**Background**

A consumer brand sells programmable toys to children of eight and over. It has no factory and has its products made under contract. It wants a radio-controlled four-wheel robot car with a jointed arm, a gripper and a video camera, for driving, fetching things and first lessons in programming.

**Goals**

- Drive at 0.3 m/s and turn on the spot, laden, on carpet and hard floors.
- Carry 400 g on its back and lift 100 g in the gripper at full reach, without tipping in any direction the arm can take.
- Pick up objects up to 40 mm wide from the floor beside the car, up to 80 mm out from the wheels, and set them on its back.
- Hold the arm still with the motors off.
- Survive a child forcing any arm joint or finger by hand.
- Send live pictures from where the gripper points.
- Show lit eyes, avoid obstacles, follow a dark line and replay recorded moves.
- Play for 30 minutes on a charge.

**Constraints**

- 20,000 a year.
- The car covers at most 320 × 220 mm of floor; the arm may overhang. It parks under a shelf 310 mm high.
- At most 1.3 kg, with 14 mm of ground clearance for rugs.
- It runs on a 7.4 V rechargeable pack, taken out for charging on the brand's existing charger, which takes a two-way JST SM plug.
- Indoor use, with dust, hair and carpet fluff. No wiring within a child's reach.
- It must pass EN 71-1 and EN 62115.
- The service desk opens it with ordinary screwdrivers.
- The maker is a contract toy manufacturer with its own toolroom, moulding, decorating and assembly. Its suppliers cover die casting, stamping, turning, gear cutting, extrusion, springs, wire forming, rubber, blow moulding, packaging, motors and circuit boards.

The designer's answer:

**What the arm asks of the car**

The arm sets most of the layout, so I start there. To take things off the floor and put them on the back, it needs a turning base, a shoulder and an elbow. I choose an upper arm of 130 mm and about 149 mm from elbow to fingertip, with the shoulder 162 mm above the floor. With the shoulder 15° below level, the elbow is 128 mm high and 126 mm out. The forearm then adds √(149² − 128²) = 76 mm, so the fingers touch the floor about 201 mm from the slew axis. The wheels end at 98.5 mm, which leaves 102 mm of working strip beside the car. Bent by its full 120°, the arm folds to 140 mm between shoulder and fingertip, so it reaches the deck from 65 mm ahead of the car's middle forward.

Where should the arm stand? Over the front axle it could pick things up straight ahead. But with 100 g at 268 mm, a forearm with camera of about 115 g at 195 mm and an upper arm of 85 g at 65 mm, the tipping moment is 55 g·m against 76 from the car. I put the slew axis 52 mm behind the middle instead. The worst direction is then 150° round, where 35 g·m works against 82. The price is that the nose, about 203 mm ahead of the axis, keeps the fingers off the floor in front. The battery lies low and forward, which helps further.

**Holding without power, giving way to a child**

At full reach the shoulder carries the payload (0.1 × 9.81 × 0.27 = 0.26 N m) and the arm itself, together about 0.55 N m by my mass estimates. The elbow needs about 0.21 N m. The slew only overcomes friction, about 0.1 N m.

A hobby servo at each joint has the torque, but it sinks when switched off, and its teeth take the blow when a child pulls the arm. I use a small 130 motor with a single-start worm instead. The worm's lead angle is atan(0.5/6) = 4.8°, so it locks while friction exceeds tan 4.8° × cos 20° = 0.08; the 43 % that I let the worm pass on implies 0.10. The same worm, worm wheel, middle gear and clutch serve all three joints, and only the last gear differs: 36, 48 and 26 teeth. The ratios are 2,310, 3,080 and 1,670. With 0.0007 N m at the motor and 37 % passed on, the joints get 0.60, 0.80 and 0.43 N m.

Because the worm locks, something behind it must yield. Each train has a clutch of two acetal face-toothed pieces pressed together by a spring. It slips at 0.22 N m greased and about 0.3 dry, which is 1.2 to 1.6 N m at the shoulder. At its current limit the motor gives 1.06 N m there, only a tenth under the slip, so the clutches are checked for slip as they are built. At 1.6 N m the shoulder gear's hexagonal key, 8.5 mm across flats, presses on each corner with 1.6/0.0049/6 = 54 N over 5.8 mm of length. The last pair's teeth carry 1.6/0.0192 = 83 N on 6.5 mm of width; their root stress is still to be worked out.

The slew turns ±150° between moulded stops. Three twin leads rise through its 9 mm bore. Those for elbow and gripper go on through hollow trunnions on the right, so none runs outside.

**Fingers that stay parallel**

Each finger hangs on two links 27.5 mm long, so its pad stays parallel from shut to a 49 mm gap. One worm on an N20 gear motor drives both sides. Each finger gets 0.03 × 18 × 0.155 = 0.084 N m, or 3 N at the pad; at a friction of 0.5, 100 g needs 1 N. Each grip wheel sits in its link on a sprung face tooth, so a forced finger lets go at about 10 N (to be tested) and drops back into the same place.

The camera is fixed on the forearm and looks where the gripper points. It has its own cell and Wi-Fi board, so no picture lead crosses the joints, but it is charged separately.

**One motor a side**

Turning on the spot scrubs all four tyres. Each carries 2.8 N; at a grip of 0.8, the share along the tyre is 2.26 × 94/126 = 1.7 N, so a side needs 2 × 1.7 × 0.0375 = 0.13 N m. With 500 g aboard it is 0.18.

Four wheel motors would add two 41.5 g motors, and a wheel that alone has grip would get only its own motor's torque. One motor a side can give it everything. A 130 motor on this gearing yields only 0.054 N m, so I take a 280: 0.002 × 105 × 0.735 = 0.15 N m steadily and 0.26 at its current limit. Laden turns exceed the steady rating, so the controller cuts them short, after a time to be found by test.

The wheelbase of 188 mm is bridged by a row of equal gears, an odd number so that both wheels turn the same way. Five gears would be 47 mm each and reach down to 37.5 − 24.3 = 13 mm, below the permitted clearance before any case is added. Seven gears of 32 mm stay at 20.7 mm, inside a closed case that helps to keep hair out. If one wheel takes all 0.26 N m, the axle's 2.8 mm square end sees 260/(0.208 × 2.8³) = 57 MPa, easy for steel.

**Making 20,000 a year**

Curved shells in these numbers call for injection moulding. They are ABS with walls mostly 1.5 to 1.8 mm. Turret, upper arm, forearm and gripper are split lengthwise, so each half draws off across its seam and the trains lie in open shells. Long screw bosses are cored, so they don't sink the outside.

The gears are moulded acetal. Several are a pinion directly against a larger wheel, and a hob has no room to run out there. The worms are nylon, a different plastic from their wheels. Tyres and finger pads are TPE, the visor and eye lens polycarbonate. Clutch shafts are cut from wire. Axles headed from wire would need a supplier beyond those named, so they are turned from 7 mm hexagon bar, which wastes about 70 % of it, and their ends are milled square. Both are grooved for clips.

I buy motors, pins, screws, clips, the 7.4 V, 1,500 mAh pack, the camera's cell and its lens module. Boards are FR4: main, display with forty LEDs, line sensor, two obstacle sensors and camera.

**Putting it together and opening it again**

Motors, clutches, drive cases and wheels are built first. The turret closes round its gearcase and goes onto the pedestal, held from below by the slew gear. The arm is built lying on its left side; its right halves close last. The finished arm is screwed to the body, its leads are plugged in, and the body goes onto the chassis with four screws from below. The side braces then snap across the seam, so service must prise them off first. The battery door has one captive screw.

**Check against the brief**

- Speed: met by calculation, 9,500/105 = 90 rpm, or 0.35 m/s, if load slows the motor by less than 15 %; to be tested laden and on carpet. Turning laden: met on hard floors within the current limit, for short turns only; carpet to be tested.
- 100 g at full reach: met, 0.80 N m against 0.55. Tipping: met by more than two to one on estimated masses.
- 400 g on the deck: ribbed underneath; stiffness to be tested.
- Object width: met, 49 mm. Floor strip beside the car: met, 102 mm. Setting things on the back: met on the front part of the deck.
- Holding without power: met by the worms on paper, with a friction of 0.10 against 0.08; greased and shaken by driving, to be tested. Forcing by hand: to be tested, as slip varies with grease.
- Live picture: field met by calculation, detail to be tested. The fingertips lie about 34° below the lens axis, or atan(37/52) = 35.4° when wide open, so the lens must see more than 2 × 35.4 = 71° from top to bottom. A common one, 65° from corner to corner, sees only 2 × atan(0.6 × tan 32.5°) = 42°. I specify 80°, which costs some detail.
- Eyes: met. Obstacles and line: to be tested.
- Replay: missed, and the weakest function. There are no encoders, so moves are timed and will drift. Wheel and arm motors need turn counters, then a test; the leads for shoulder and elbow must find room in the slew hub, and the elbow's in the shoulder's trunnion too.
- Play time: 1.5 Ah at about 2 A with every motor working is 45 minutes; met by calculation. The camera's 300 mAh at 0.3 A lasts an hour.
- Floor area: met, about 283 × 197 mm. Parked height: met, 276 mm with the upper arm 34° up and the elbow bent 55.5°.
- Mass: 1.15 kg estimated; to be weighed.
- Clearance: met while the tyres stay round, 16 mm under the line-sensor box; being hollow, they may sag by at most 2 mm under the car and its load, to be measured.
- Volume: the processes suit it, but the ten idlers alone make 200,000 mouldings a year; cavities and machine hours must be worked out with the maker. Pack: met for the car; it unplugs in its bay, by the JST SM plug that the charger takes. The camera's cell needs a USB charger; will the buyer accept that?
- Dust and hair: plain seams without seals, vents in the body, a 4 mm slot in the turret's shell and open ports round the gripper's links; to be tested. Wiring: inside the shells, but the upper arm is open toward the turret, and the forearm toward the upper arm, where a finger may reach in: missed. It could touch the leads or be crushed, so a wall must close each opening but let the leads through, its gap to the turret or the elbow's drum staying too narrow for a finger or too wide to crush one over the whole swing; to be tested. Screwdriver service: met, once the braces, and at the arm's joints the caps, are prised off.
- EN 71-1 and EN 62115: to be tested.

**The open joints and the drifting arm**

The model that follows has neither the walls at shoulder and elbow nor the turn counters yet. Both hold up its release.

design.py (build123d, millimetres) builds the pieces and their assembly, and ends with product, the parts list, where each made piece names the folder of its shop programs. Its other words: bodies: what moves as one, the first standing still; joins: how the copies of a body hold; joints: a tree, each at 0 in the pose drawn; stops: copies that meet at the end of a range; loops: pins that close a linkage; couples: gears, screws, belts and cables; rolls: how it runs on the floor; cables: drawn only; order: each copy with the way it comes from, and how far; show: about six seconds of the product at work; along: threaded on before the wire is fixed; carries: the load of its use; yearly: how many are made in a year; spec: the ratings, loads, sizes and flows of such a product; drives: what moves each axis; tools: tool points with their payload. Part 1 of 4:

FILE: design.py
"""Four-wheel toy rover with a three-axis arm, a parallel gripper and a camera. Front toward -y, the robot's left toward +x."""

import math
from functools import cache

from build123d import *


# ---------------------------------------------------------------- Mouldings in general
DRAFT, PIN_DRAFT = 0.8, 0.55  # degrees: on walls; on core pins and slim bosses
RIB, WEB = 1.2, 1.0  # the latter behind show faces
SEAM_W = 0.6  # of the panel lines
SMALL, LARGE = 2.0, 2.6  # thread-forming screws
PILOT, BOSS, SLIM_BOSS, THREAD = 0.78, 2.2, 2.0, 3.5  # times the screw's diameter; the last is the length of its grip in a long boss
HEAD = 1.9
LINK_SCREW_L, LONG_SCREW_L, LARGE_SCREW_L = 16, 22, 20  # long screws, so that their bosses are hollow down to the wall
RUN, BEAD = 0.12, 0.12  # least play of a moulded bore that runs; height of the ring that locks a pressed plug
PIN, PIN_SEAT, PIN_BOSS = 2.0, 2.04, 4.2  # steel gear pins
PIN_BORE = PIN + RUN
CUT, KEEP = Mode.SUBTRACT, Mode.INTERSECT
SIDES = (1, -1)
ALONG_X = Plane.YZ  # sketches in (y, z), drawn out along x
ALONG_Y = Plane.XZ  # sketches in (x, z), drawn out toward the front


def tan(degrees):
    return math.tan(math.radians(degrees))


def flank(radius, degrees, height, blend, side):
    """Two corners of a link's side view: it leaves its round end at a slant and blends into a waist of this height."""
    leaves = radius * tan(degrees / 2)
    return [(leaves, side * radius, radius), (leaves + (radius - height) / tan(degrees), side * height, blend)][::-side]


def both(half):
    """Corners of the half at +x, completed by their mirror image."""
    return half + [(-x, *rest) for x, *rest in reversed(half) if x]


# ---------------------------------------------------------------- Gears and motors
FINE, MEDIUM, COARSE = 0.5, 0.6, 0.8  # modules
PRESSURE, SHIFT, THINNING = 20, 0.4, 0.13  # pinions are shifted; every tooth is thinned by so many modules
WORM_WHEEL_Z, FAST_PINION_Z, MIDDLE_Z, MIDDLE_PINION_Z, CLUTCH_Z, CLUTCH_PINION_Z = 36, 9, 38, 10, 38, 9
SLEW_Z, SHOULDER_Z, ELBOW_Z = 36, 48, 26
ROW_Z, DRIVE_Z, DRIVE_PINION_Z = 40, 56, 9
TIGHTER = 0.1  # an arm joint's last pair stands closer by half the play of its bearings
WORM_D, WORM_START, WORM_NECK, WORM_MESH, WORM_END = 6, 2.2, 6.5, 10.5, 14  # lengths from the motor's front
MOTOR_D, MOTOR_FLATS, MOTOR_L, MOTOR_SHAFT, MOTOR_SHAFT_L, MOTOR_BOSS, MOTOR_TABS = 20.1, 15.1, 25, 2, 9, 6.1, 6.6  # the 130 can
MOTOR_RPM, MOTOR_TORQUE, MOTOR_LIMITED = 12500, 0.0007, 0.00093  # N m steadily and at the bridge's limit of 0.33 A
BIG_D, BIG_FLATS, BIG_L, BIG_SHAFT_L, BIG_BOSS, BIG_TABS = 24.2, 18.3, 30.8, 10, 8, 8  # the 280 can of the wheel motors
BIG_RPM, BIG_TORQUE, BIG_LIMITED = 9500, 0.002, 0.0034  # N m steadily and at the bridge's limit of 0.81 A
ON_MOTOR = MOTOR_SHAFT - 0.04  # bore of a gear that is pressed on the knurled shaft
WORM_YIELD, SPUR_YIELD = 0.43, 0.95
# Layers of an arm train, measured inward from the bearing face on its output side
OUT_FROM, OUT_TO = 1.5, 8.0
PINION_FROM, FLANGE_FROM, CLUTCH_FROM, CLUTCH_TO = 0.9, 8.4, 9.8, 13.3
MIDDLE_FROM, MIDDLE_STEP, WORM_WHEEL_STEP, WHEEL_W = 10.0, 13.8, 17.3, 3.0
WORM_LAYER = WORM_WHEEL_STEP + WHEEL_W / 2
SPRING_L, SPRING_FREE, SPRING_D, SPRING_WIRE = 6.0, 8.8, 6.4, 0.8
CLIP_T, CLIP_GROOVE, CLIP_PLAY, WASHER_T = 0.6, 2.3, 0.05, 0.5  # DIN 6799 clip, ISO 7089 washer
SHAFT_D, SHAFT_CHAMFER, JOURNAL, END_PLAY = 3.0, 0.3, 2.5, 0.2
TRAIN_TO = CLUTCH_TO + SPRING_L + WASHER_T + CLIP_T + 0.3
DOGS, DOG_H, DOG_FLANK, FLANGE_D, CLUTCH_SLIPS = 6, 0.6, 45, 14, 0.22  # face teeth of the slip clutch, and the N m at which they ride over when greased; dry it is 0.3
CLUTCH_RIM = MIDDLE_STEP - DOG_H - END_PLAY  # so that the wheel can lift under the middle gear


# ---------------------------------------------------------------- Wheels
TYRE_R, AXLE_Y = 37.5, 94
RIM_R, RIM_FACE, RIM_BACK, BARREL_R = 27.4, 98.5, 70.2, 25.8  # faces as distances from the car's middle
RIM_LIP, TYRE_SEAT = RIM_FACE - 1.7, RIM_FACE - 4.1  # the tyre grips the barrel between them
DISH_FLOOR, STAR_T, STAR_SCREW_R, RIM_JOINT = 86.5, 2.2, 11.5, 82
AXLE_D, AXLE_SQUARE, AXLE_FLATS, AXLE_HEAD, AXLE_STEP, AXLE_END = 4, 2.8, 7, 2.8, 42, 28
BUSH_D, BUSH_L, BUSH_END, BUSH_FLANGE, BUSH_SEAT = 6.4, 3.6, -5.3, 9, 59.2
POD_BOSS, POD_RING, POD_LINES = 11, 28, [[(57, 53), (78, 45)], [(56, 41), (80, 28.5)]]  # round each rear axle, and the creases that run up to it
AXLE_GROOVE, AXLE_CLIP = 3.2, BUSH_SEAT + BUSH_END - END_PLAY - CLIP_T  # DIN 6799 clip behind the bush

# ---------------------------------------------------------------- Body, nose and chassis
WALL = 1.8
DECK_R, DECK_TOP, DECK_EDGE = 1100, (0, 22, 88), 4.5  # the deck is part of a sphere
BODY_PLAN = both([(60.8, -125), (60.8, 111, 7), (46, 118, 12)])
LEAN, EYE_LINE = 0.29, 62  # the face leans out by so much a millimetre; its plan is given at this height
NOSE_PLAN = [(60.9, -90), (60.0, -144.3, 25), (0, -150.4, 280), (-60.0, -144.3, 25), (-60.9, -90)]
NOSE_WALL, NOSE_FOOT, VISOR_T = 3.2, 30.2, 1.8
NOSE_SEAM = (-113.3, 76)
WAIST = [(-104.6, 46), (-70, 48, 60), (-34, 57, 200), (7, 66.5, 200), (63, 73, 200), (125, 76.5)]  # where body and chassis meet
WINDOW = [(-170, 70.4), (-127.2, 69.1, 2), (-117.4, 52, 9), (-130.5, 41.3, 30), (-138.5, 34.5, 3), (-170, 34)]
CHIN = both([(37, 28), (32.8, 39.5, 2)])
EYE_X, EYE_Z, EYE_PITCH, EYE_ROWS = 14.3, 53.7, (3.2, 3.5), (2, 4, 4, 4, 4, 2)
DOT = (2.6, 1.9)
MASK_BACK, DISPLAY_SCREWS = -136, [(side * 27, EYE_Z) for side in SIDES]
SENSOR_AT, SENSOR_TURN, SENSOR_PITCH = (46, -141.8, 55.8), 26, 8
DIODE_SEAT, SENSOR_DEEP = 6.2, 9.1  # behind the middle of the facet: the diodes' flanges and their board
CHASSIS_PLAN = both([(44, -131, 10), (60.3, -116, 12), (60.3, 110.5, 7), (46, 117.5, 12)])
CHASSIS_TOP, CHASSIS_DRAFT, FLOOR, BELLY, BELLY_HALF, POD_HALF = 76, 1.2, 16.7, 27.6, 44, 58.2
ARCH = [(-140, 29), (-124, FLOOR, 6), (-34, FLOOR, 4), (18, 44), (50, 54.5), (98, 62.5), (125, 72)]
POD = [(30, 59), (77, FLOOR, 4), (110, FLOOR, 6), (125, 30)]
KEEL, TUNNEL_HALF = [(-60, BELLY), (54, BELLY), (84, FLOOR + 0.5), (100, FLOOR + 0.5)], 20.4
BAY, BAY_ROOF, DOOR_AT, DOOR_T = (19.3, -107, -37), 40, 20.3, 1.6
DOOR_FRONT, TONGUES, TONGUE_W, TONGUE_L = BAY[1] - 2.5, (-10, 10), 8, 2.5  # the door hooks in at its front
DOOR_SCREW, DOOR_THREAD, DOOR_SCREW_L, RETAINER_D, INSERT_D, INSERT_L = (0, -31.5), 3, 6, 7, 4, 4  # captive screw in a brass insert
INSERT_AT = DOOR_AT + WASHER_T + END_PLAY
BODY_SCREWS, BODY_SPLIT = [(side * 46.3, y) for y in (-46, 58) for side in SIDES], 64
CASE_SCREWS, CASE_LEDGE = [(side * 46.3, y) for y in (-73, 73) for side in SIDES], 40
CASE_STOP = 35  # top of the ribs between which each drive case stands
NOSE_SCREWS, NOSE_LUG = [(side * x, y, z) for x, y, z in ((22, -113, 73.4), (54.5, -104.4, 52)) for side in SIDES], 2  # under the deck and in the flanks
BUMPER_SCREWS, BUMPER_EAR, EAR_W = [(side * 34, -125.5) for side in SIDES], (21, 24), 8  # two ears under the chassis
MAIN_BOARD, MAIN_AT = (21.5, -30, 75), 37.8  # half width, front, rear; underside
MAIN_SCREWS = [(side * 17.5, y) for y in (-12, 71) for side in SIDES]
SWITCH_AT, SWITCH_TRAVEL, SWITCH_PINS = (0, 42), 4, (-4.7, 0, 4.7)
LINE_Y, LINE_AT, LINE_EYES, LINE_PITCH, LINE_SCREWS = -119.5, 23, 6, 4.8, [(side * 15, -119.5) for side in SIDES]
BRACE = [(49.5, 88.4), (64.6, 88.4), (57.3, 71.6, 60), (47, 55, 60), (29, 35.5, 12), (20.5, 33.2, 4), (4, 35, 1.8), (18, 48, 60), (33.8, 66, 60), (42.6, 78.5, 30)]
BRACE_IN, BRACE_OUT, BRACE_PEGS, PEG_D, PEG_END = 60.8, 64.6, [(50.5, 76.8), (35, 57)], 5, 56.6
TAIL_SCREWS, TAIL_FOOT, TAIL_TOP = [(side * 35, 95) for side in SIDES], 85.6, 93.6
LAMP_X, LAMP_Z, BAR_FRONT, BAR_BACK = 23.2, 23.2, -138, -135.2
BOARD_T, BOARD_HOLE, LED_LEGS = 1.6, 2.2, (-1.27, 1.27)
PACK, PACK_TO = (37, 19, 53), BAY[2] - 0.4  # two 18500 cells side by side
PLUG_AT, PLUG, PLUG_DOWN, PLUG_UP, PLUG_PITCH = (0, -99), (5.6, 8), 9, 11, 2.5  # JST SM connector in the roof of the bay, with room for a finger on each side

# ---------------------------------------------------------------- Wheel drive: one closed gearcase a side
ROW_PITCH = COARSE * ROW_Z
ROW_HEIGHT = TYRE_R + math.sqrt(ROW_PITCH**2 - (AXLE_Y - 2 * ROW_PITCH) ** 2)
IDLERS = [(k * ROW_PITCH, ROW_HEIGHT) for k in range(-2, 3)]
CASE_IN, CASE_RIM, CASE_OUT, CASE_WALL = 23, 39.1, 40.7, 1.4
CASE_PLAN = [(-112.8, 18.7, 18), (-86, 18.7, 20), (-60, 29.7, 20), (60, 29.7, 20), (86, 18.7, 20), (112.8, 18.7, 18), (112.8, 51, 18), (68, 67.6, 20), (35, 67.6, 3), (28, 81.7, 8), (-26, 81.7, 12), (-34.5, 67.6, 3), (-68, 67.6, 20), (-112.8, 51, 18)]
COVER_SCREWS, COVER_SEAT = both([(83.5, 56.8), (16, 34.6)]), 38.6
ROW_FROM, ROW_TO, DRIVE_FROM, DRIVE_STEP, DRIVE_MIDDLE_TOP = 32.3, 37.3, 28.4, 31.7, 31.6
DRIVE_PIN_END, DRIVE_PIN_L, MIDDLE_PIN_L, HUB_D, MOTOR_PINION = 39.7, 14, 28, 6.6, (2.2, 8)
MOTOR_SEAT, MOTOR_POST, MOTOR_CAP_T, POST_SUNK = CASE_IN - 0.6, 4.8, 2.2, 0.8
MOTOR_BACK = MOTOR_SEAT - BIG_L


# ---------------------------------------------------------------- Arm
SLEW_AT, SHOULDER_HEIGHT, UPPER_L = (0, 52), 162, 130
RAISED, BENT, SPREAD = 34, 55.5, 33
SLEW_RANGE, RAISED_RANGE, BENT_RANGE = 150, (-15, 105), (0, 120)  # each ends at moulded stops
SHOULDER_STOP_R, ELBOW_STOP_R, LUG_HALF, LUG_HIGH = 19, 11.3, 15, 5.5  # the stops: radii, half a lug in degrees, its height
SHELL = 1.7
TRAY_FOOT, TRAY_RIM, PEDESTAL_TOP, CONE_TOP, CONE_R = 88.1, 105.5, 114.5, 120.3, (32, 27.6)
PEDESTAL_PLAN = [(35, -8), (35, 79.5, 3), (0, 86.5, 60), (-35, 79.5, 3), (-35, -8)]
PEDESTAL_SIDE = [(-3.6, 80), (-1.2, 94, 6), (7.4, PEDESTAL_TOP, 5), (100, PEDESTAL_TOP), (100, 80)]
PEDESTAL_SCREWS = [(23.6, 13), (-23.6, 13), (22, 67), (-22, 67)]
TRAY_SCREWS = [(23, 42), (-11, 67)]
THRUST_RING, THRUST_T, TURRET_FOOT = (22, 26.5), 1.2, 120.8
SPIGOT_D, SPIGOT_END, HUB_FLATS, CABLE_BORE, SLEW_FACE = 22, 115.6, 24, 9, 116
RING_R, RING_TOP, DOME_R, TURRET_HALF, TURRET_WALL = 27.4, 126, 26.4, 20, 1.5
NECK_ROWS = [(RING_TOP, 26.3, 25.4), (130, 24.6, 23.4), (133.5, 21.8, 20), (136.6, TURRET_HALF, 17), (149, TURRET_HALF, 7), (SHOULDER_HEIGHT, TURRET_HALF, 5)]  # height, half width, corner radius
JOURNAL_D, KEY_FLATS, WELL_D = 12, 8.5, 7.6  # hubs and trunnions of shoulder and elbow
UPPER_HALF, CHEEK_IN, CHEEK_OUT, CHEEK_R, SHOULDER_CAP_D = 18.7, 20.5, 32, 25, 34.4
DRUM_R, CAP_SUNK, CAP_RING, SHOULDER_SPIGOT, ELBOW_SPIGOT = 16, 0.5, 1.3, 3, 2.2
UPPER_SIDE = [(-CHEEK_R, -CHEEK_R, CHEEK_R), *flank(CHEEK_R, 15.5, 13.5, 130, -1), (112, -13.5, 40), (126, -DRUM_R, 20), (UPPER_L + DRUM_R, -DRUM_R, DRUM_R), (UPPER_L + DRUM_R, DRUM_R, DRUM_R), *flank(CHEEK_R, 14, DRUM_R, 100, 1), (-CHEEK_R, CHEEK_R, CHEEK_R)]
HUMP, HUMP_HALF = [(62, 10), (80, 26.5, 4), (116, 26.5, 4), (131, 10)], 12
UPPER_SCREWS, HUMP_SCREW, SEAM_SEAT = [(26.6, 15.8), (41, -10.6), (107.7, -10)], (79.5, 20.6), 2.8
ELBOW_LID, ELBOW_LID_AT, ELBOW_LID_T = [(52, -11.1, 2), (103, -11.1, 2), (103, -3, 3), (120, 0.5, 3), (120, 8, 3), (105, 13.4, 6), (52, 13.4, 2)], 12.2, 1.4
ELBOW_LID_SCREWS = [(68, 9.6), (98, -7.2)]
LID_SPIGOT_D, LID_SPIGOT_END = 5, UPPER_HALF - SHELL - 0.4  # over the clutch's bearing, it steadies the lid in a socket of the right half
COUPLER, ELBOW_COUPLER, GRIP_COUPLER = (3.9, 4.3, 10.5), (46, 8), (46, 0)  # PicoBlade plug and socket in the leads of elbow and gripper
FORE_HALF, FORK_IN, FORK_OUT, FORK_R, FORE_HIGH, FORE_END, ELBOW_CAP_D = 21, 19.2, 28.3, 18, 16, 86, 17.4
FORE_SIDE = [(-FORK_R, -FORK_R, FORK_R), *flank(FORK_R, 5, FORE_HIGH, 60, -1), (110, -FORE_HIGH, 5), (110, FORE_HIGH, 5), *flank(FORK_R, 5, FORE_HIGH, 60, 1), (-FORK_R, FORK_R, FORK_R)]
FORE_SCREWS = [(24, 8), (27.5, -11.4), (78.5, 11.4), (78.5, -11.4)]

# ---------------------------------------------------------------- Gripper and camera, in plan from the elbow: x ahead, y left, z up
GRIP_Z, GRIP_WORM_D = 18, 8
INNER_PIVOT = (98, (COARSE * GRIP_Z + GRIP_WORM_D) / 2)
OUTER_OFFSET, LINK_L, PAD_IN, MOST_SPREAD = (-5, 11), 27.5, 5, 42
GRIP_HALF, GRIP_SCREWS, NECK_FROM, NECK_HALF, NECK_HIGH = 12.2, [(89.6, 17.4), (89.6, -17.4), (108.4, 0)], 60, 8.2, 7.2
N20_AT, N20_W, N20_H, N20_GEARS, N20_CAN, N20_SHAFT, N20_FLAT, N20_TABS = 89.5, 12, 10, 9, 15, 3, 2.5, 4
N20_RPM, N20_TORQUE, N20_LIMITED, GRIP_YIELD = 100, 0.03, 0.05, 0.31  # N m steadily and at the bridge's limit of 0.19 A; the worm with its thrust face
DISC_AT, DISC_R, DISC_TOP = (90, 0), 12, 18.2
CAMERA_FOOT, CAMERA_SEAM, CAMERA_TOP, CAMERA_HALF, CAMERA_WALL = 24.3, 31, 50, 18, 1.5
FOOT_PLAN, FOOT_SCREWS = (36.5, 60, 10), [(41.5, 0), (55, 0)]
FRAME, FRAME_OUT, STRAP_W = (28.5, 68), 24.4, 5.2  # the raised frame on the forearm
FACE_AT, LENS_HEIGHT, BUTTON_AT, USB_AT, LAMPS_AT = 92, 37.2, (56.5, 0), 43.4, [(37.5 + 4 * k, 0) for k in range(4)]
FACE_BACK, LENS_SEAT, LENS_D = FACE_AT - 0.3, FACE_AT - 1.6, 9.6
CAMERA_BOARD, CAMERA_BOARD_AT, CAMERA_SCREWS = (16, 82, -15.6, 14.8), 41.1, [(33, 12), (77, -12)]
CELL, CELL_AT, TACT_HIGH, TACT_TRAVEL, BUTTON_PLAY = (31.5, 20, 6), (53.5, 0), 4.3, 0.25, 0.35


# ================================================================ Drafted features
def polar(radius, degrees, about=(0, 0)):
    return about[0] + radius * math.cos(math.radians(degrees)), about[1] + radius * math.sin(math.radians(degrees))


def bearing(a, b):
    return math.degrees(math.atan2(b[1] - a[1], b[0] - a[0]))


def elbow_of(a, ra, b, rb, hand):
    """The point ra from a and rb from b, to the left (1) or right (-1) of the line from a to b."""
    d = math.dist(a, b)
    return polar(ra, bearing(a, b) + hand * math.degrees(math.acos((ra**2 + d**2 - rb**2) / (2 * ra * d))), a)


def rect(x0, x1, y0, y1, radius=0):
    return [(x0, y0, radius), (x1, y0, radius), (x1, y1, radius), (x0, y1, radius)]


def hexagon(flats):
    return [polar(flats / math.sqrt(3), 60 * k) for k in range(6)]


def outline(corners, inset=0.0, z=0.0):
    """A closed wire through corners (x, y) or (x, y, radius), moved inward by inset."""
    spots = [Vector(c[0], c[1], z) for c in corners]
    hand = math.copysign(1, sum(a.cross(b).Z for a, b in zip(spots, spots[1:] + spots[:1])))
    bends = []
    for k, spot in enumerate(spots):
        come, go = (spot - spots[k - 1]).normalized(), (spots[(k + 1) % len(spots)] - spot).normalized()
        turn = math.atan2(come.cross(go).Z, come.dot(go))
        left = Vector(-come.Y - go.Y, come.X + go.X).normalized() / math.cos(turn / 2)
        spot, radius = spot + left * hand * inset, corners[k][2] if len(corners[k]) > 2 else 0
        if radius:
            radius = max(radius - inset * hand * math.copysign(1, turn), 0.2)
            reach = radius * abs(math.tan(turn / 2))
            bends.append([spot - come * reach, spot + left * math.copysign(radius * (1 - math.cos(turn / 2)), turn), spot + go * reach])
        else:
            bends.append([spot])
    edges = []
    for bend, following in zip(bends, bends[1:] + bends[:1]):
        if len(bend) > 1:
            edges.append(Edge.make_three_point_arc(*bend))
        if (bend[-1] - following[0]).length > 1e-5:
            edges.append(Edge.make_line(bend[-1], following[0]))
    return Wire(edges)


def stack(corners, levels, at=Plane.XY):
    """A ruled solid through one outline at several levels (z, inset)."""
    return Solid.make_loft([at * outline(corners, inset, z) for z, inset in levels], ruled=True)


def prism(corners, z0, z1, draft=DRAFT, inset=0.0, at=Plane.XY):
    """The outline at z0, drawn out to z1 and narrowing on the way by the draft."""
    if not draft:
        return Solid.extrude(Face(at * outline(corners, inset, z0)), at.z_dir * (z1 - z0))
    return stack(corners, [(z0, inset), (z1, inset + abs(z1 - z0) * tan(draft))], at)


def block(x0, x1, y0, y1, z0, z1):
    return prism(rect(x0, x1, y0, y1), z0, z1, 0)


def turned(profile, spot=(0, 0), at=Plane.XY):
    """A profile of corners (radius, z), revolved about the plane's normal through spot."""
    return at * (Pos(*spot) * Solid.revolve(Face(Plane.XZ * outline(profile)), 360, Axis.Z))


def post(spot, root, tip, d, draft=DRAFT, at=Plane.XY):
    """A round boss or core pin, d across at its tip and widening toward its root."""
    return turned([(0, root), (d / 2 + abs(tip - root) * tan(draft), root), (d / 2, tip), (0, tip)], spot, at)


def rib(a, b, root, tip, thick=RIB, at=Plane.XY):
    """A drafted wall from a to b, as thick as given at its tip."""
    across = bearing(a, b) + 90
    corners = [polar(thick / 2, across, a), polar(-thick / 2, across, a), polar(-thick / 2, across, b), polar(thick / 2, across, b)]
    return prism(corners, tip, root, -0.6, at=at)


def wedge(first, last, z0, z1, draft=0.0, at=Plane.XY):
    """The room between two bearings from the origin."""
    return prism([(0, 0), *(polar(40, way) for way in (first, (first + last) / 2, last))], z0, z1, draft, at=at)


def bead(radius, z):
    """Corners of a locking ring on a round face, from above downward."""
    return [(radius, z + 0.5), (radius + BEAD, z + 0.1), (radius + BEAD, z - 0.1), (radius, z - 0.5)]


def blind(spot, mouth, floor, d, at=Plane.XY, draft=PIN_DRAFT):
    """A cored hole with a lead-in, d across at its floor."""
    r, way = d / 2 + abs(floor - mouth) * tan(draft), math.copysign(1, floor - mouth)
    return turned([(0, mouth - way * 0.1), (r + 0.4, mouth - way * 0.1), (r, mouth + way * 0.3), (d / 2, floor), (0, floor)], spot, at)


def pilot(spot, mouth, floor, screw=SMALL, at=Plane.XY):
    """The hole for a thread-forming screw, true to size where the screw grips."""
    return blind(spot, mouth, floor, PILOT * screw - 2 * (abs(floor - mouth) - 1.5 * screw) * tan(PIN_DRAFT), at)


def deep_pilot(spot, mouth, tip, floor, screw=SMALL, at=Plane.XY):
    """The stepped hole that cores a long boss: it clears the screw, and grips it only near its tip."""
    step = tip - math.copysign(THREAD * screw, floor - mouth)
    return post(spot, mouth, step, screw + 0.3, PIN_DRAFT, at).fuse(pilot(spot, step, floor, screw, at)).solid()


def counterbore(spot, mouth, seat, through, screw=SMALL, at=Plane.XY):
    """Room for a screw's head from mouth to seat, and a clearance hole on from there."""
    r, way = HEAD * screw / 2 + 0.25, math.copysign(1, seat - mouth)
    return turned([(0, mouth), (r + abs(seat - mouth) * tan(0.6), mouth), (r, seat), (screw / 2 + 0.2, seat), (screw / 2 + 0.15, through + way * 0.1), (0, through + way * 0.1)], spot, at)


def groove(points, z0, z1, wide=SEAM_W, at=Plane.XY):
    """A narrow strip along a line of points."""
    left, right = [], []
    for k, spot in enumerate(points):
        come, go = bearing(*points[max(k - 1, 0):][:2]), bearing(*points[min(k, len(points) - 2):][:2])
        turn = (go - come + 180) % 360 - 180
        reach = wide / 2 / math.cos(math.radians(turn / 2))
        left.append(polar(reach, come + turn / 2 + 90, spot))
        right.append(polar(-reach, come + turn / 2 + 90, spot))
    return prism(left + right[::-1], z0, z1, 0, at=at)


def flipped(shape, about=Plane.YZ):
    return shape.mirror(about)


def paired(*shapes, about=Plane.YZ):
    return [*shapes, *(flipped(s, about) for s in shapes)]


def within(shapes, limit):
    """The shapes, trimmed to the limit."""
    return [solid for shape in shapes if (common := shape & limit) for solid in common.solids()]


def top_edges(solid, above):
    """The rim of the faces that lie wholly beyond a height."""
    edges = [edge for face in solid.faces() if face.bounding_box().min.Z > above for edge in face.edges()]
    return [edge for edge in edges if sum(edge.is_same(other) for other in edges) == 1 and any(edge.is_same(other) for face in solid.faces() if face.bounding_box().min.Z <= above for other in face.edges())]


# ================================================================ Gears
def is_pinion(count):
    return count < 17


def centres(module, pinion, wheel):
    return module * ((pinion + wheel) / 2 + SHIFT * is_pinion(pinion))


def tip_radius(module, count):
    return module * (count / 2 + (SHIFT + 0.85 if is_pinion(count) else 1))


def teeth(module, count, z0, z1):
    """An involute spur wheel with fully rounded roots and a tooth on +x."""
    shift, angle = SHIFT * is_pinion(count), math.radians(PRESSURE)
    pitch = module * count / 2
    base, root, tip = pitch * math.cos(angle), pitch - module * (1.25 - shift), tip_radius(module, count)

    def half(radius):
        roll = math.acos(min(base / radius, 1))
        return math.degrees((math.pi / 2 + 2 * shift * math.tan(angle) - THINNING) / count + math.tan(angle) - angle - math.tan(roll) + roll)

    low = max(base, root + 0.4 * module)
    flank, edges = (low, 0.55 * low + 0.45 * tip, tip), []
    for k in range(count):
        def at(radius, side, tooth=k):
            return (*polar(radius, 360 * tooth / count + side * half(radius)), z0)

        edges += [Edge.make_three_point_arc(*(at(r, -1) for r in flank)), Edge.make_line(at(tip, -1), at(tip, 1)), Edge.make_three_point_arc(*(at(r, 1) for r in flank[::-1]))]
        edges.append(Edge.make_three_point_arc(at(low, 1), at(root, 0, k + 0.5), at(low, -1, k + 1)))
    return Solid.extrude(Face(Wire(edges)), (0, 0, z1 - z0))


def dish(inner, outer, face, floor):
    """The ring-shaped pocket that cores a wheel out to a web."""
    return turned([(inner, face), (outer, face), (outer - 0.2, floor), (inner + 0.2, floor)])


def bore(d, z0, z1):
    """A running bore, chamfered at both ends."""
    return turned([(0, z0), (d / 2 + 0.25, z0), (d / 2, z0 + 0.25), (d / 2, z1 - 0.25), (d / 2 + 0.25, z1), (0, z1)])


def dog(grow, lean=DOG_FLANK):
    """Section of a slip clutch's face tooth, whose flanks lean so far from the axis."""
    return both([(1.0 + grow + 0.1 * tan(lean), -0.1), (1.0 + grow - (DOG_H + grow) * tan(lean), DOG_H + grow)])


def dogs(grow):
    ridge = prism(dog(grow), 4 - 4 * grow, FLANGE_D / 2 - 0.4 + 4 * grow, 0, at=ALONG_X)
    return [Pos(0, 0, CLUTCH_FROM) * Rot(0, 0, 360 * k / DOGS) * ridge for k in range(DOGS)]


def make_worm_wheel():
    top = WORM_WHEEL_STEP + WHEEL_W
    with BuildPart() as wheel:
        add(teeth(FINE, FAST_PINION_Z, MIDDLE_STEP - END_PLAY, WORM_WHEEL_STEP))
        add(teeth(FINE, WORM_WHEEL_Z, WORM_WHEEL_STEP, top))
        add([dish(2.4, 6.8, top, top - 1.3), bore(PIN_BORE, MIDDLE_STEP - END_PLAY, top)], mode=CUT)
    return wheel.part


def make_middle_gear():
    top = MIDDLE_STEP + WHEEL_W
    with BuildPart() as gear:
        add(teeth(MEDIUM, MIDDLE_PINION_Z, MIDDLE_FROM, MIDDLE_STEP))
        add(teeth(FINE, MIDDLE_Z, MIDDLE_STEP, top))
        add([dish(2.4, 7.2, top, top - 1.3), bore(PIN_BORE, MIDDLE_FROM, top)], mode=CUT)
    return gear.part


def make_clutch_pinion():
    with BuildPart() as pinion:
        add(teeth(COARSE, CLUTCH_PINION_Z, PINION_FROM, FLANGE_FROM))
        add(post((0, 0), CLUTCH_FROM, FLANGE_FROM, FLANGE_D))
        add(dogs(0))
        add([bore(SHAFT_D + RUN, PINION_FROM, FLANGE_FROM - 2), post((0, 0), CLUTCH_FROM, FLANGE_FROM - 2, SHAFT_D + 0.5)], mode=CUT)  # it runs close under its teeth
    return pinion.part


def make_clutch_wheel():
    with BuildPart() as wheel:
        add([teeth(MEDIUM, CLUTCH_Z, CLUTCH_FROM, CLUTCH_RIM), post((0, 0), CLUTCH_RIM, CLUTCH_TO, SPRING_D + 0.8)])
        add([*dogs(0.04), dish(3.8, 9, CLUTCH_RIM, CLUTCH_RIM - 1), bore(SHAFT_D + RUN, CLUTCH_FROM, CLUTCH_TO)], mode=CUT)
    return wheel.part


CLIPS_AT = (PINION_FROM - CLIP_T, CLUTCH_TO + SPRING_L + WASHER_T)


def make_clutch_shaft():
    with BuildPart() as shaft:
        with Locations((0, 0, -JOURNAL)):
            Cylinder(SHAFT_D / 2, TRAIN_TO + 2 * JOURNAL, align=(Align.CENTER, Align.CENTER, Align.MIN))
        chamfer(shaft.edges().filter_by(GeomType.CIRCLE), SHAFT_CHAMFER)
        add([turned(rect(CLIP_GROOVE / 2, SHAFT_D, z - CLIP_PLAY / 2, z + CLIP_T + CLIP_PLAY / 2)) for z in CLIPS_AT], mode=CUT)
    return shaft.part


def make_clutch_spring():
    with BuildPart() as spring:
        with BuildSketch():
            Circle(SPRING_D / 2)
            Circle(SPRING_D / 2 - SPRING_WIRE, mode=CUT)
        extrude(amount=SPRING_L)
    return spring.part


def worm_gap(module):
    """Width of a worm's groove at its root."""
    return module * (math.pi / 2 + THINNING - 2.5 * tan(PRESSURE))


def worm(module, pitch_d, start, neck, mesh, end):
    """A single-start, right-handed worm with a plain neck; its groove crosses +x at mesh."""
    lead, root, tip = math.pi * module, pitch_d / 2 - 1.25 * module, pitch_d / 2 + module
    first = mesh - lead * math.ceil((mesh - neck) / lead + 0.5)
    narrow, wide = worm_gap(module) / 2, worm_gap(module) / 2 + (tip + 0.1 - root) * tan(PRESSURE)
    section = Face(Plane.XZ * outline([(root, first - narrow), (tip + 0.1, first - wide), (tip + 0.1, first + wide), (root, first + narrow)]))
    turn = Solid.sweep(section, Wire([Edge.make_helix(lead, lead, root, (0, 0, first))]), is_frenet=True)
    with BuildPart() as part:
        add(turned([(0, start), (root - 0.1, start), (root - 0.1, neck), (tip, neck), (tip, end - 0.5), (tip - 0.5, end), (0, end)]))
        for k in range(math.ceil((end - first) / lead + 0.5)):
            add(Pos(0, 0, k * lead) * turn, mode=CUT)
    return part.part


def make_worm():
    with BuildPart() as part:
        add(worm(FINE, WORM_D, WORM_START, WORM_NECK, WORM_MESH, WORM_END))
        add(blind((0, 0), WORM_START, WORM_END - 1.5, ON_MOTOR, draft=0), mode=CUT)
    return part.part


# ================================================================ Wheels, built about their axle with z outward
def spokes(notch, reach, half, radius):
    """The three-armed outline of the dish."""
    corners = []
    for turn in (0, 120, 240):
        arm = [(*polar(math.hypot(reach, half), turn + side * math.degrees(math.atan2(half, reach))), radius) for side in (-1, 1)]
        corners += [*arm, polar(notch, turn + 60)]
    return corners


DISH_MOUTH, STAR = spokes(15, 24.2, 6.6, 5.5), spokes(5.6, 19.4, 3.7, 2.6)
STAR_SCREWS = [polar(STAR_SCREW_R, turn) for turn in (0, 120, 240)]


def barrel_r(z):
    return BARREL_R - max(TYRE_SEAT - z, 0) * tan(0.9)


def make_tyre():
    """Hollow, so it is stripped off its core; its beads are 2 % under the rim's size."""
    middle, half, wall, tight = (RIM_LIP + RIM_BACK) / 2, (RIM_LIP - RIM_BACK) / 2, 2.6, 0.55

    def side(way):
        lip, face, heel = middle + way * half, middle + way * (half + 1.2), middle + way * (TYRE_SEAT - middle)
        return [(34.2, face, 6), (RIM_R + 0.1, face), (RIM_R + 0.1, lip), (barrel_r(lip) - tight, lip), (barrel_r(heel) - tight, heel), (RIM_R, heel), (RIM_R + 1.5, face - way * wall), (32.2, face - way * wall, 3.4)]

    with BuildPart() as tyre:
        add(turned([(TYRE_R + 1.02, middle, 23), *side(1), (TYRE_R - 1.6, middle, 20.4), *side(-1)[::-1]]))
    return tyre.part


def make_rim():
    face, star_top, hub_end = RIM_FACE - 0.5, DISH_FLOOR + STAR_T, 61
    with BuildPart() as rim:
        add(turned([(0, face), (RIM_R - 1.5, face), (RIM_R - 1.2, RIM_FACE), (RIM_R, RIM_FACE, 0.6), (RIM_R, RIM_LIP), (BARREL_R, RIM_LIP), (BARREL_R, TYRE_SEAT), (barrel_r(RIM_BACK), RIM_BACK), (BARREL_R - 1.65, RIM_BACK), (BARREL_R - 2.05, face - 1.6), (0, face - 1.6)]))
        add(Solid.make_loft([outline(DISH_MOUTH, -1.2, face - 1.2), outline(STAR, -1.9, star_top - 1.2)], ruled=True))
        add(prism(STAR, star_top - 1.2, DISH_FLOOR - 1.5, 4, -1.9))
        add([post((0, 0), DISH_FLOOR - 1, DISH_FLOOR - AXLE_HEAD - 1.6, 11), post((0, 0), DISH_FLOOR - 3, hub_end, 7.6)])
        add([post(spot, DISH_FLOOR - 1, RIM_JOINT, BOSS * SMALL + 0.4) for spot in STAR_SCREWS])
        add(Solid.make_loft([outline(DISH_MOUTH, 0, face + 0.01), outline(STAR, 0, star_top)], ruled=True), mode=CUT)
        add([prism(STAR, star_top, DISH_FLOOR), prism(hexagon(AXLE_FLATS + 0.1), DISH_FLOOR, DISH_FLOOR - AXLE_HEAD, 0)], mode=CUT)
        add([post((0, 0), DISH_FLOOR - AXLE_HEAD, hub_end, AXLE_D + 0.14, 0.52), *(post(spot, DISH_FLOOR, RIM_JOINT, SMALL + 0.2) for spot in STAR_SCREWS)], mode=CUT)
    return rim.part


def make_rim_back():
    """Closes the wheel and keeps the tyre on; the star's screws draw it against the rim."""
    face, web, spigot = RIM_BACK - 1.7, RIM_BACK + 2, BARREL_R - 1.85
    with BuildPart() as back:
        add(turned([(4.2, web), (21, web), (22.2, face), (RIM_R - 0.05, face, 0.6), (RIM_R, RIM_BACK), (spigot, RIM_BACK), (spigot - 0.1, web + 1.6, 1.2), (4.25, web + 1.6)]))
        add([post(spot, web + 1, RIM_JOINT, BOSS * SMALL) for spot in STAR_SCREWS])
        add([pilot(spot, RIM_JOINT, web + 1.3) for spot in STAR_SCREWS], mode=CUT)
    return back.part


def make_hub_star():
    """Holds the axle's head in the rim."""
    top = DISH_FLOOR + STAR_T
    with BuildPart() as star:
        add(prism(STAR, DISH_FLOOR, top, inset=0.15))
        add(post((0, 0), top - 0.1, top + 0.7, 7.4, 10))
        add([dish(1.8, 2.9, top + 0.7, top + 0.3), *(counterbore(spot, top + 0.1, DISH_FLOOR + 1, DISH_FLOOR) for spot in STAR_SCREWS)], mode=CUT)
    return star.part


def square(flats):
    return rect(-flats / 2, flats / 2, -flats / 2, flats / 2)


def make_axle():
    """Its square end slides into the wheel gear, and a clip behind the bush keeps it there."""
    neck, r = DISH_FLOOR - AXLE_HEAD, AXLE_D / 2
    with BuildPart() as axle:
        add(turned([(0, neck), (r, neck), (r, AXLE_END + 1), (r - 0.8, AXLE_END), (0, AXLE_END)]))
        add(post((0, 0), AXLE_END, AXLE_STEP, AXLE_D + 1, 0) - prism(square(AXLE_SQUARE), AXLE_END, AXLE_STEP, 0), mode=CUT)
        add(turned(rect(AXLE_GROOVE / 2, AXLE_D, AXLE_CLIP - CLIP_PLAY / 2, AXLE_CLIP + CLIP_T + CLIP_PLAY / 2)), mode=CUT)
        with BuildSketch(Plane.XY.offset(neck)):
            RegularPolygon(AXLE_FLATS / 2, 6, major_radius=False)
        extrude(amount=AXLE_HEAD)
    return axle.part


def make_axle_bush():
    """Its ring comes out behind the wall of the chassis."""
    r = BUSH_D / 2 + 0.048
    with BuildPart() as bush:
        add(turned([(0, 1.4), (BUSH_FLANGE / 2, 1.4), (BUSH_FLANGE / 2, 0), (r, 0), *bead(r, BUSH_END + 1), (r - 0.3, BUSH_END), (0, BUSH_END)]))
        add(bore(AXLE_D + 0.25, BUSH_END, 1.4), mode=CUT)
    return bush.part


# ================================================================ Wheel drive, in (y, z) with its own z outward
WHEEL_GEARS = [(-AXLE_Y, TYRE_R), (AXLE_Y, TYRE_R)]
DRIVE_GEAR = polar(centres(COARSE, DRIVE_PINION_Z, ROW_Z), 137.5, IDLERS[2])
DRIVE_MIDDLE = polar(centres(MEDIUM, MIDDLE_PINION_Z, DRIVE_Z), 20, DRIVE_GEAR)
DRIVE_MOTOR = polar(centres(FINE, FAST_PINION_Z, MIDDLE_Z), 0, DRIVE_MIDDLE)
MOTOR_POSTS = [DRIVE_MIDDLE, polar(math.dist(DRIVE_MIDDLE, DRIVE_MOTOR), 0, DRIVE_MOTOR)]
DRIVE_MIDDLE_FOOT = DRIVE_MIDDLE_TOP - (MIDDLE_STEP + WHEEL_W - MIDDLE_FROM)


def row_wheel():
    web = (ROW_FROM + ROW_TO) / 2
    return teeth(COARSE, ROW_Z, ROW_FROM, ROW_TO).cut(dish(4, 13.2, ROW_TO, web + 0.9), dish(4, 13.2, ROW_FROM, web - 0.9))


def make_idler():
    with BuildPart() as idler:
        add(row_wheel())
        add([dish(2.7, 5, ROW_TO, ROW_TO - 1.6), dish(2.7, 5, ROW_FROM, ROW_FROM + 1.6), bore(PIN_BORE, ROW_FROM, ROW_TO)], mode=CUT)
    return idler.part


def make_wheel_gear():
    inner, outer = CASE_IN + CASE_WALL + END_PLAY, CASE_RIM - END_PLAY
    with BuildPart() as gear:
        add(row_wheel())
        add(turned([(0, CASE_IN), (HUB_D / 2 - 0.3, CASE_IN), (HUB_D / 2, CASE_IN + 0.3), (HUB_D / 2, inner), (4, inner), (4.15, ROW_FROM + 2), (4.15, ROW_TO - 2), (4.05, outer), (HUB_D / 2, outer), (HUB_D / 2, AXLE_STEP - 0.8), (HUB_D / 2 - 0.3, AXLE_STEP - 0.5), (0, AXLE_STEP - 0.5)]))
        add(stack(square(AXLE_SQUARE + 0.06), [(AXLE_END + 2, 0), (AXLE_STEP - 1, -0.11), (AXLE_STEP - 0.5, -0.4)]), mode=CUT)
        add(post((0, 0), CASE_IN, AXLE_END + 2, AXLE_D + 0.15, PIN_DRAFT), mode=CUT)
    return gear.part


def make_drive_gear():
    with BuildPart() as gear:
        add(teeth(MEDIUM, DRIVE_Z, DRIVE_FROM, DRIVE_STEP))
        add(teeth(COARSE, DRIVE_PINION_Z, DRIVE_STEP, ROW_TO))
        add([dish(2.5, 14.2, DRIVE_FROM, DRIVE_FROM + 1.4), post((0, 0), DRIVE_FROM, ROW_TO, PIN_BORE, 0.52)], mode=CUT)
    return gear.part


def make_motor_pinion():
    with BuildPart() as pinion:
        add(teeth(FINE, FAST_PINION_Z, *MOTOR_PINION))
        add(blind((0, 0), *MOTOR_PINION, ON_MOTOR, draft=0), mode=CUT)
    return pinion.part


def make_drive_case():
    """The motor stands in the open on its inner side, centred by its front boss."""
    floor, post_end, tip = CASE_IN + CASE_WALL, MOTOR_BACK - POST_SUNK, MOTOR_BACK - MOTOR_CAP_T + LINK_SCREW_L
    seats = [(spot, ROW_FROM, DRIVE_PIN_L) for spot in IDLERS] + [(DRIVE_GEAR, DRIVE_FROM, DRIVE_PIN_L), (DRIVE_MIDDLE, DRIVE_MIDDLE_FOOT, MIDDLE_PIN_L)]
    with BuildPart() as case:
        add(prism(CASE_PLAN, CASE_RIM, CASE_IN, 0.6))
        add(prism(CASE_PLAN, CASE_RIM, floor, 0.6, CASE_WALL), mode=CUT)
        add([post(DRIVE_MOTOR, CASE_IN + 0.5, MOTOR_SEAT, BIG_FLATS - 2), *(post(spot, CASE_IN + 0.5, post_end, MOTOR_POST, PIN_DRAFT) for spot in MOTOR_POSTS)])
        add([rib(*((y, DRIVE_MOTOR[1] + z) for z in (-6, 6)), CASE_IN + 0.5, MOTOR_SEAT - 2.4) for y in (DRIVE_MOTOR[0] + side * (BIG_FLATS / 2 + RIB / 2 + 0.03) for side in SIDES)])  # key the flats of the can
        add([post(spot, floor - 0.1, gear - END_PLAY, PIN_BOSS) for spot, gear, _ in seats])
        add([post(spot, floor - 0.1, COVER_SEAT - 1.3, BOSS * SMALL) for spot in COVER_SCREWS])
        add(within([rib((y, z), (y, z + math.copysign(7, z - ROW_HEIGHT)), floor - 0.1, COVER_SEAT - 1.4) for y, z in COVER_SCREWS], prism(CASE_PLAN, CASE_RIM, CASE_IN, 0.6, 0.7)))
        add(blind(DRIVE_MOTOR, MOTOR_SEAT, floor, BIG_BOSS + 0.05), mode=CUT)
        add([deep_pilot(spot, post_end, tip, tip + 2.5) for spot in MOTOR_POSTS] + [post(MOTOR_POSTS[1], floor, tip + 4, 2.4, PIN_DRAFT)], mode=CUT)
        add([blind(spot, gear - END_PLAY, DRIVE_PIN_END - pin, PIN_SEAT) for spot, gear, pin in seats], mode=CUT)
        add([*(pilot(spot, COVER_SEAT - 1.3, floor + 4) for spot in COVER_SCREWS), *(post(spot, floor, CASE_IN, HUB_D + 0.15, 0) for spot in WHEEL_GEARS)], mode=CUT)
    return case.part


def make_drive_cover():
    seats = [(spot, ROW_TO) for spot in (*IDLERS, DRIVE_GEAR)] + [(DRIVE_MIDDLE, DRIVE_MIDDLE_TOP)]
    ear_x = CASE_SCREWS[0][0]
    with BuildPart() as cover:
        add(prism(CASE_PLAN, CASE_RIM, CASE_OUT))
        add([post(spot, CASE_RIM + 0.1, gear + END_PLAY, PIN_BOSS - 0.2) for spot, gear in seats] + [post(spot, CASE_RIM + 0.1, COVER_SEAT - 1.3, 6.3) for spot in COVER_SCREWS])
        add([rib((y - 5, z), (y + 5, z), CASE_RIM + 0.1, CASE_RIM - 1.2) for y, z in ((-48, 65.45), (-48, 31.85), (48, 31.85))])  # pilots in the case
        for y in sorted({y for _, y in CASE_SCREWS}):  # slotted ears that rest on the chassis
            add(prism(rect(y - 5, y + 5, CASE_LEDGE - 0.06, CASE_LEDGE + 2.1), CASE_OUT - 0.1, ear_x + 3.5, 0.55))
            add(prism([(y - 1.4, ear_x - 1.5, 1.3), (y + 1.4, ear_x - 1.5, 1.3), (y + 1.5, ear_x + 4), (y - 1.5, ear_x + 4)], -CASE_LEDGE + 1, -CASE_LEDGE - 3, 0, at=ALONG_Y), mode=CUT)
        add([blind(spot, gear + END_PLAY, DRIVE_PIN_END, PIN_SEAT) for spot, gear in seats], mode=CUT)
        add([*(counterbore(spot, CASE_OUT, COVER_SEAT, COVER_SEAT - 1.3) for spot in COVER_SCREWS), *(post(spot, CASE_RIM, CASE_OUT, HUB_D + 0.15, 0) for spot in WHEEL_GEARS)], mode=CUT)
    return cover.part


def make_motor_cap():
    """It centres the motor's rear boss and holds the can against the case; the terminals stand beside it."""
    (y0, z), (y1, _) = MOTOR_POSTS
    y, back = DRIVE_MOTOR[0], MOTOR_BACK - MOTOR_CAP_T
    with BuildPart() as part:
        add(prism([(y0 - 3.6, z - 3.4, 3), (y, z - 6.5, 10), (y1 + 3.6, z - 3.4, 3), (y1 + 3.6, z + 3.4, 3), (y, z + 6.5, 10), (y0 - 3.6, z + 3.4, 3)], MOTOR_BACK, back))
        add(blind(DRIVE_MOTOR, MOTOR_BACK, back, BIG_BOSS + 0.1), mode=CUT)
        add([post(spot, MOTOR_BACK, to, d) for spot in MOTOR_POSTS for to, d in ((MOTOR_BACK - POST_SUNK, MOTOR_POST + 0.1), (back, SMALL + 0.3))], mode=CUT)
    return part.part


# ================================================================ Body and nose
def seam_y(z):
    return NOSE_SEAM[0] + LEAN * (NOSE_SEAM[1] - z)


@cache
def deck(inset):
    """The room under the deck's crown."""
    return Pos(DECK_TOP) * Pos(0, 0, -DECK_R) * Rot(0, 90, 0) * Rot(0, 0, 20) * Solid.make_sphere(DECK_R - inset)


def crowned(walls, inset):
    solid = (walls & deck(inset)).solid()
    return solid.fillet(DECK_EDGE - inset, solid.faces().filter_by(GeomType.SPHERE)[0].edges())


def under_deck(x, y):
    """Height of the deck's inner face."""
    return DECK_TOP[2] - DECK_R + math.sqrt((DECK_R - WALL) ** 2 - math.dist((x, y), DECK_TOP[:2]) ** 2)


def across(profile, half=80):
    """A side view (y, z), drawn out right across the car."""
    return prism(profile, -half, half, 0, at=ALONG_X)


@cache
def body_hull(inset):
    return crowned(prism(BODY_PLAN, 40, 95, 0.6, inset), inset)


def below_body(gap=0.0):
    """All that lies under the waist or ahead of the nose's seam."""
    return across([(seam_y(120), 120), *((y, z - gap, *r) for y, z, *r in WAIST), (150, 77), (150, 0), (-190, 0), (-190, 120)])


def gill(corners, slots):
    """A ribbed wedge that stands out over a wheel."""
    return prism(corners, 60, 63.6, 14, at=ALONG_X).cut(*(groove([(y + lean, z - 1.2), (y - lean, z + 6)], 62.2, 65, 1.1, ALONG_X) for y, z, lean in slots))


def body_openings():
    """Vents and the brace's peg hole in the left flank."""
    return [*(groove([(y, 70.8), (y + 0.4, 79)], 57, 62, 1.2, ALONG_X) for y in (16.8 + 2.5 * k for k in range(7))), post(BRACE_PEGS[0], 57, 62, PEG_D, 0, ALONG_X)]


def nose_holes():
    return [post((x, z), 125, -y - NOSE_LUG - 0.6, SMALL + 0.2, 0.6, ALONG_Y) for x, y, z in NOSE_SCREWS]

def make_body():
    tail_seat, pedestal_seat = TAIL_FOOT - 3, TRAY_FOOT - 3.2
    with BuildPart() as body:
        add(body_hull(0) - body_hull(WALL))
        add(below_body(), mode=CUT)
        add([post(spot, 85.4, BODY_SPLIT - 1, SLIM_BOSS * LARGE, PIN_DRAFT) & deck(0.9) for spot in BODY_SCREWS])
        add([post(spot, tail_seat, TAIL_FOOT, 6) for spot in TAIL_SCREWS] + [post(spot, pedestal_seat, TRAY_FOOT, 7) for spot in PEDESTAL_SCREWS])
        add(within([rib((-59.2, y), (59.2, y), 88, z) for y, z in ((-85, 76.5), (-20, 82.3), (80, 80.5))], body_hull(0.9)))  # stiffen the load deck
        add(within([rib((x - 4.8, y + NOSE_LUG / 2), (x + 4.8, y + NOSE_LUG / 2), 88, z - 3.8, NOSE_LUG) for x, y, z in NOSE_SCREWS], body_hull(0.9)))
        add(paired(gill([(-89, 71.2), (-68, 71.2), (-76, 76.8), (-89, 76.2)], [(y, 71.8, -1.6) for y in (-84.5, -81, -77.5)]),
                   gill([(69, 74.6), (104, 75.8), (98, 80.2), (79, 80.6)], [(y, 76, 2.2) for y in range(80, 99, 3)])))
        lines = [groove([(side * 53, -125), (side * 53, 108)], 70, 95) for side in SIDES] + [groove([(-53, y), (53, y)], 70, 95) for y in (-32, 6.5)]
        add([line - deck(0.3) for line in lines], mode=CUT)  # panel lines of the deck
        scoop = prism([(-62, 77), (-11, 79.6), (-12.5, 71.5), (-62, 59.5)], 61.5, 59.75, 25, -0.4, ALONG_X)
        add(paired(scoop, groove([(7, 64), (6.5, 81)], 60.1, 62, at=ALONG_X), *body_openings()), mode=CUT)
        add([deep_pilot(spot, BODY_SPLIT - 1, BODY_SPLIT - 3 + LARGE_SCREW_L, under_deck(*spot) - 0.2, LARGE) for spot in BODY_SCREWS] + nose_holes(), mode=CUT)
        add([post(spot, 80, 90, SMALL + 0.3, 0) for spot in TAIL_SCREWS] + [post(spot, 80, 90, LARGE + 0.4, 0) for spot in PEDESTAL_SCREWS] + [post(SLEW_AT, 80, 90, 14, 0)], mode=CUT)
    return body.part


@cache
def nose_walls(inset):
    base = Face(Pos(0, LEAN * (EYE_LINE - 28), 0) * outline(NOSE_PLAN, inset, 28))
    return Solid.extrude(base, (0, -LEAN * 60, 60))


@cache
def nose_hull(inset, deck_inset=0.0):
    return crowned(nose_walls(inset), deck_inset)


def visor_field(gap):
    """The part of the face that the visor fills."""
    return prism(WINDOW, -80, 80, 0, gap, ALONG_X) - prism(CHIN, 120, 175, 0, -gap, ALONG_Y)


SENSOR_WINDOW = rect(-4.4, 4.4, -8.4, 8.4, 3.6)


def sensor_plane(side=1):
    """On the facet at the visor's corner, z outward and y up along it."""
    up = Vector(0, -LEAN, 1).normalized()
    level = Vector(*polar(1, side * SENSOR_TURN))
    out = level.cross(up).normalized()
    return Plane((side * SENSOR_AT[0], *SENSOR_AT[1:]), x_dir=up.cross(out), z_dir=out)


def sensor_frame(side=1):
    """In the middle of the facet, with z straight ahead and y upright."""
    return Plane((side * SENSOR_AT[0], *SENSOR_AT[1:]), x_dir=(1, 0, 0), z_dir=(0, -1, 0))


def sensor_window(grow):
    mouth = Face(sensor_plane() * outline(SENSOR_WINDOW, -grow))
    return Solid.extrude(Pos(0, -4, 0) * mouth, (0, 12, 0))


def behind_nose():
    return across([(seam_y(100) - 0.15, 100), (WAIST[0][0] - 0.15, WAIST[0][1]), (WAIST[0][0] - 0.45, NOSE_FOOT), (-175, NOSE_FOOT + 0.8), (-175, 10), (-60, 10), (-60, 100)])


LENS_FIELD = rect(-22.4, 22.4, EYE_Z - 11.4, EYE_Z + 11.4, 2)
EYE_DOTS = [(side * EYE_X + (k - (count - 1) / 2) * EYE_PITCH[0], EYE_Z + (2.5 - row) * EYE_PITCH[1]) for side in (-1, 1) for row, count in enumerate(EYE_ROWS) for k in range(count)]


def eye_dots(wide, high, y0, y1, draft=0.0):
    return [prism(rect(x - wide / 2, x + wide / 2, z - high / 2, z + high / 2), -y0, -y1, draft, at=ALONG_Y) for x, z in EYE_DOTS]


def make_nose():
    with BuildPart() as nose:
        add(nose_hull(0) - nose_hull(NOSE_WALL, WALL))
        add(behind_nose(), mode=CUT)
        add(visor_field(0) - nose_walls(VISOR_T + 0.05), mode=CUT)
        bosses = [post((x, z), 150, 0.06 - y, BOSS * SMALL, 0.55, ALONG_Y) for x, y, z in NOSE_SCREWS]
        webs = [rib((x, z), (x, z + 7) if z > EYE_LINE else (x * 1.13, z), 150, 2.6 - y, WEB, ALONG_Y) for x, y, z in NOSE_SCREWS]  # to the roof or the flank
        add(within(bosses + webs, nose_hull(2.5, 0.9)))
        add([prism(LENS_FIELD, 135, 155, 0, -0.15, ALONG_Y), *paired(sensor_window(0.9))], mode=CUT)
        add([prism(rect(x - 2.7, x + 2.7, z - 2.7, z + 2.7, 1), 135, 155, 0, at=ALONG_Y) for x, z in DISPLAY_SCREWS], mode=CUT)
        add([deep_pilot((x, z), 0.06 - y, LONG_SCREW_L - NOSE_LUG - y, (26 if z > EYE_LINE else 22) - y, at=ALONG_Y) for x, y, z in NOSE_SCREWS], mode=CUT)
    return nose.part


def make_visor():
    with BuildPart() as visor:
        add((nose_walls(0) - nose_walls(VISOR_T)) & visor_field(0.15))
        add(within([post(spot, 147, -MASK_BACK + 1.7, BOSS * SMALL, at=ALONG_Y) for spot in DISPLAY_SCREWS], nose_walls(1)))
        add(paired(prism(rect(-12, 12, -30, 30), 0, 5, 0, at=sensor_plane())), mode=CUT)  # facets for the sensor bezels
        add([*paired(sensor_window(0)), *eye_dots(*DOT, -140, -155), *(pilot(spot, -MASK_BACK + 1.7, 143.6, at=ALONG_Y) for spot in DISPLAY_SCREWS)], mode=CUT)
    return visor.part


def make_eye_lens():
    with BuildPart() as lens:
        add((nose_walls(VISOR_T + 0.05) - nose_walls(NOSE_WALL)) & prism(LENS_FIELD, 135, 155, 0, at=ALONG_Y))
        add(within(eye_dots(DOT[0] - 0.1, DOT[1] - 0.1, -138, -155), nose_walls(0.05) - nose_walls(VISOR_T + 0.5)))
    return lens.part


def make_display_mask():
    """One light tunnel for each lamp."""
    back = -MASK_BACK
    with BuildPart() as mask:
        add(prism(rect(-22.2, 22.2, EYE_Z - 11.2, EYE_Z + 11.2, 1.5), back, 150, 0.6, at=ALONG_Y))
        add([prism(rect(-30.8, 30.8, EYE_Z - 3.9, EYE_Z + 3.9, 3.8), back, 150, 0.6, at=ALONG_Y)])
        add(nose_walls(NOSE_WALL + 0.02), mode=KEEP)
        add(eye_dots(2.2, 2.3, MASK_BACK, -150, -0.52), mode=CUT)
        add(prism(rect(-6.8, 6.8, EYE_Z - 9.8, EYE_Z + 9.8, 1), back, 150, -0.6, at=ALONG_Y), mode=CUT)
        add([post(spot, 150, back + 1.5, BOSS * SMALL + 0.3, 0.6, ALONG_Y) for spot in DISPLAY_SCREWS] + [post(spot, back, back + 2, SMALL + 0.3, 0, ALONG_Y) for spot in DISPLAY_SCREWS], mode=CUT)
    return mask.part


SENSOR_EYES = [(0, side * SENSOR_PITCH / 2) for side in SIDES]


def bezel_facet():
    """The left facet, in the frame of its sensor."""
    return Plane(sensor_frame().location.inverse() * sensor_plane().location)


def sensor_bezel():
    """The left one: its plate lies on the facet, and its two tubes aim the diodes level and straight ahead."""
    facet, plate = bezel_facet(), rect(-5.1, 5.1, -9.1, 9.1, 2)

    def layer(corners, inset, ahead):
        return Pos(0, 0, ahead) * (facet * outline(corners, inset))

    def funnel(eye, z):
        middle = Axis((*eye, 0), (0, 0, 1)).intersect(facet)
        mouth = [Wire.make_circle(r, Plane(middle + Vector(0, 0, ahead), x_dir=facet.x_dir, z_dir=facet.z_dir)) for r, ahead in ((3.7, 1.3), (2.7, -0.1))]
        return Solid.make_loft([*mouth, Wire.make_circle(1.9, Plane((*eye, z), x_dir=(1, 0, 0), z_dir=(0, 0, 1)))], ruled=True)

    with BuildPart() as bezel:
        add(Solid.make_loft([layer(plate, 0, 0), layer(plate, 0.15, 1.25)], ruled=True))
        add(Solid.make_loft([layer(SENSOR_WINDOW, 0.15, 0), layer(SENSOR_WINDOW, 0.25, -2)], ruled=True))
        add([post(eye, 4, -SENSOR_DEEP, 6.2, PIN_DRAFT).split(facet.offset(-0.5), Keep.BOTTOM) for eye in SENSOR_EYES])
        add([funnel(eye, 1.5 - DIODE_SEAT) for eye in SENSOR_EYES], mode=CUT)
        add([post(eye, -SENSOR_DEEP, to, d) for eye in SENSOR_EYES for to, d in ((-DIODE_SEAT, 3.95), (1.5 - DIODE_SEAT, 3.1))], mode=CUT)
    return bezel.part


def make_left_sensor_bezel():
    return sensor_bezel()


def make_right_sensor_bezel():
    return mirror(sensor_bezel(), Plane.YZ)


# ================================================================ Chassis
def bay_plan(grow):
    return rect(-BAY[0] - grow, BAY[0] + grow, BAY[1] - grow, BAY[2] + grow, 2 + grow)


def door_plan():
    half, rear = BAY[0] + 1, BAY[2] + 1
    return both([(half, DOOR_FRONT, 3), (half, rear, 3), (4.5, rear, 1), (4.5, DOOR_SCREW[1] + 4.5, 4)])
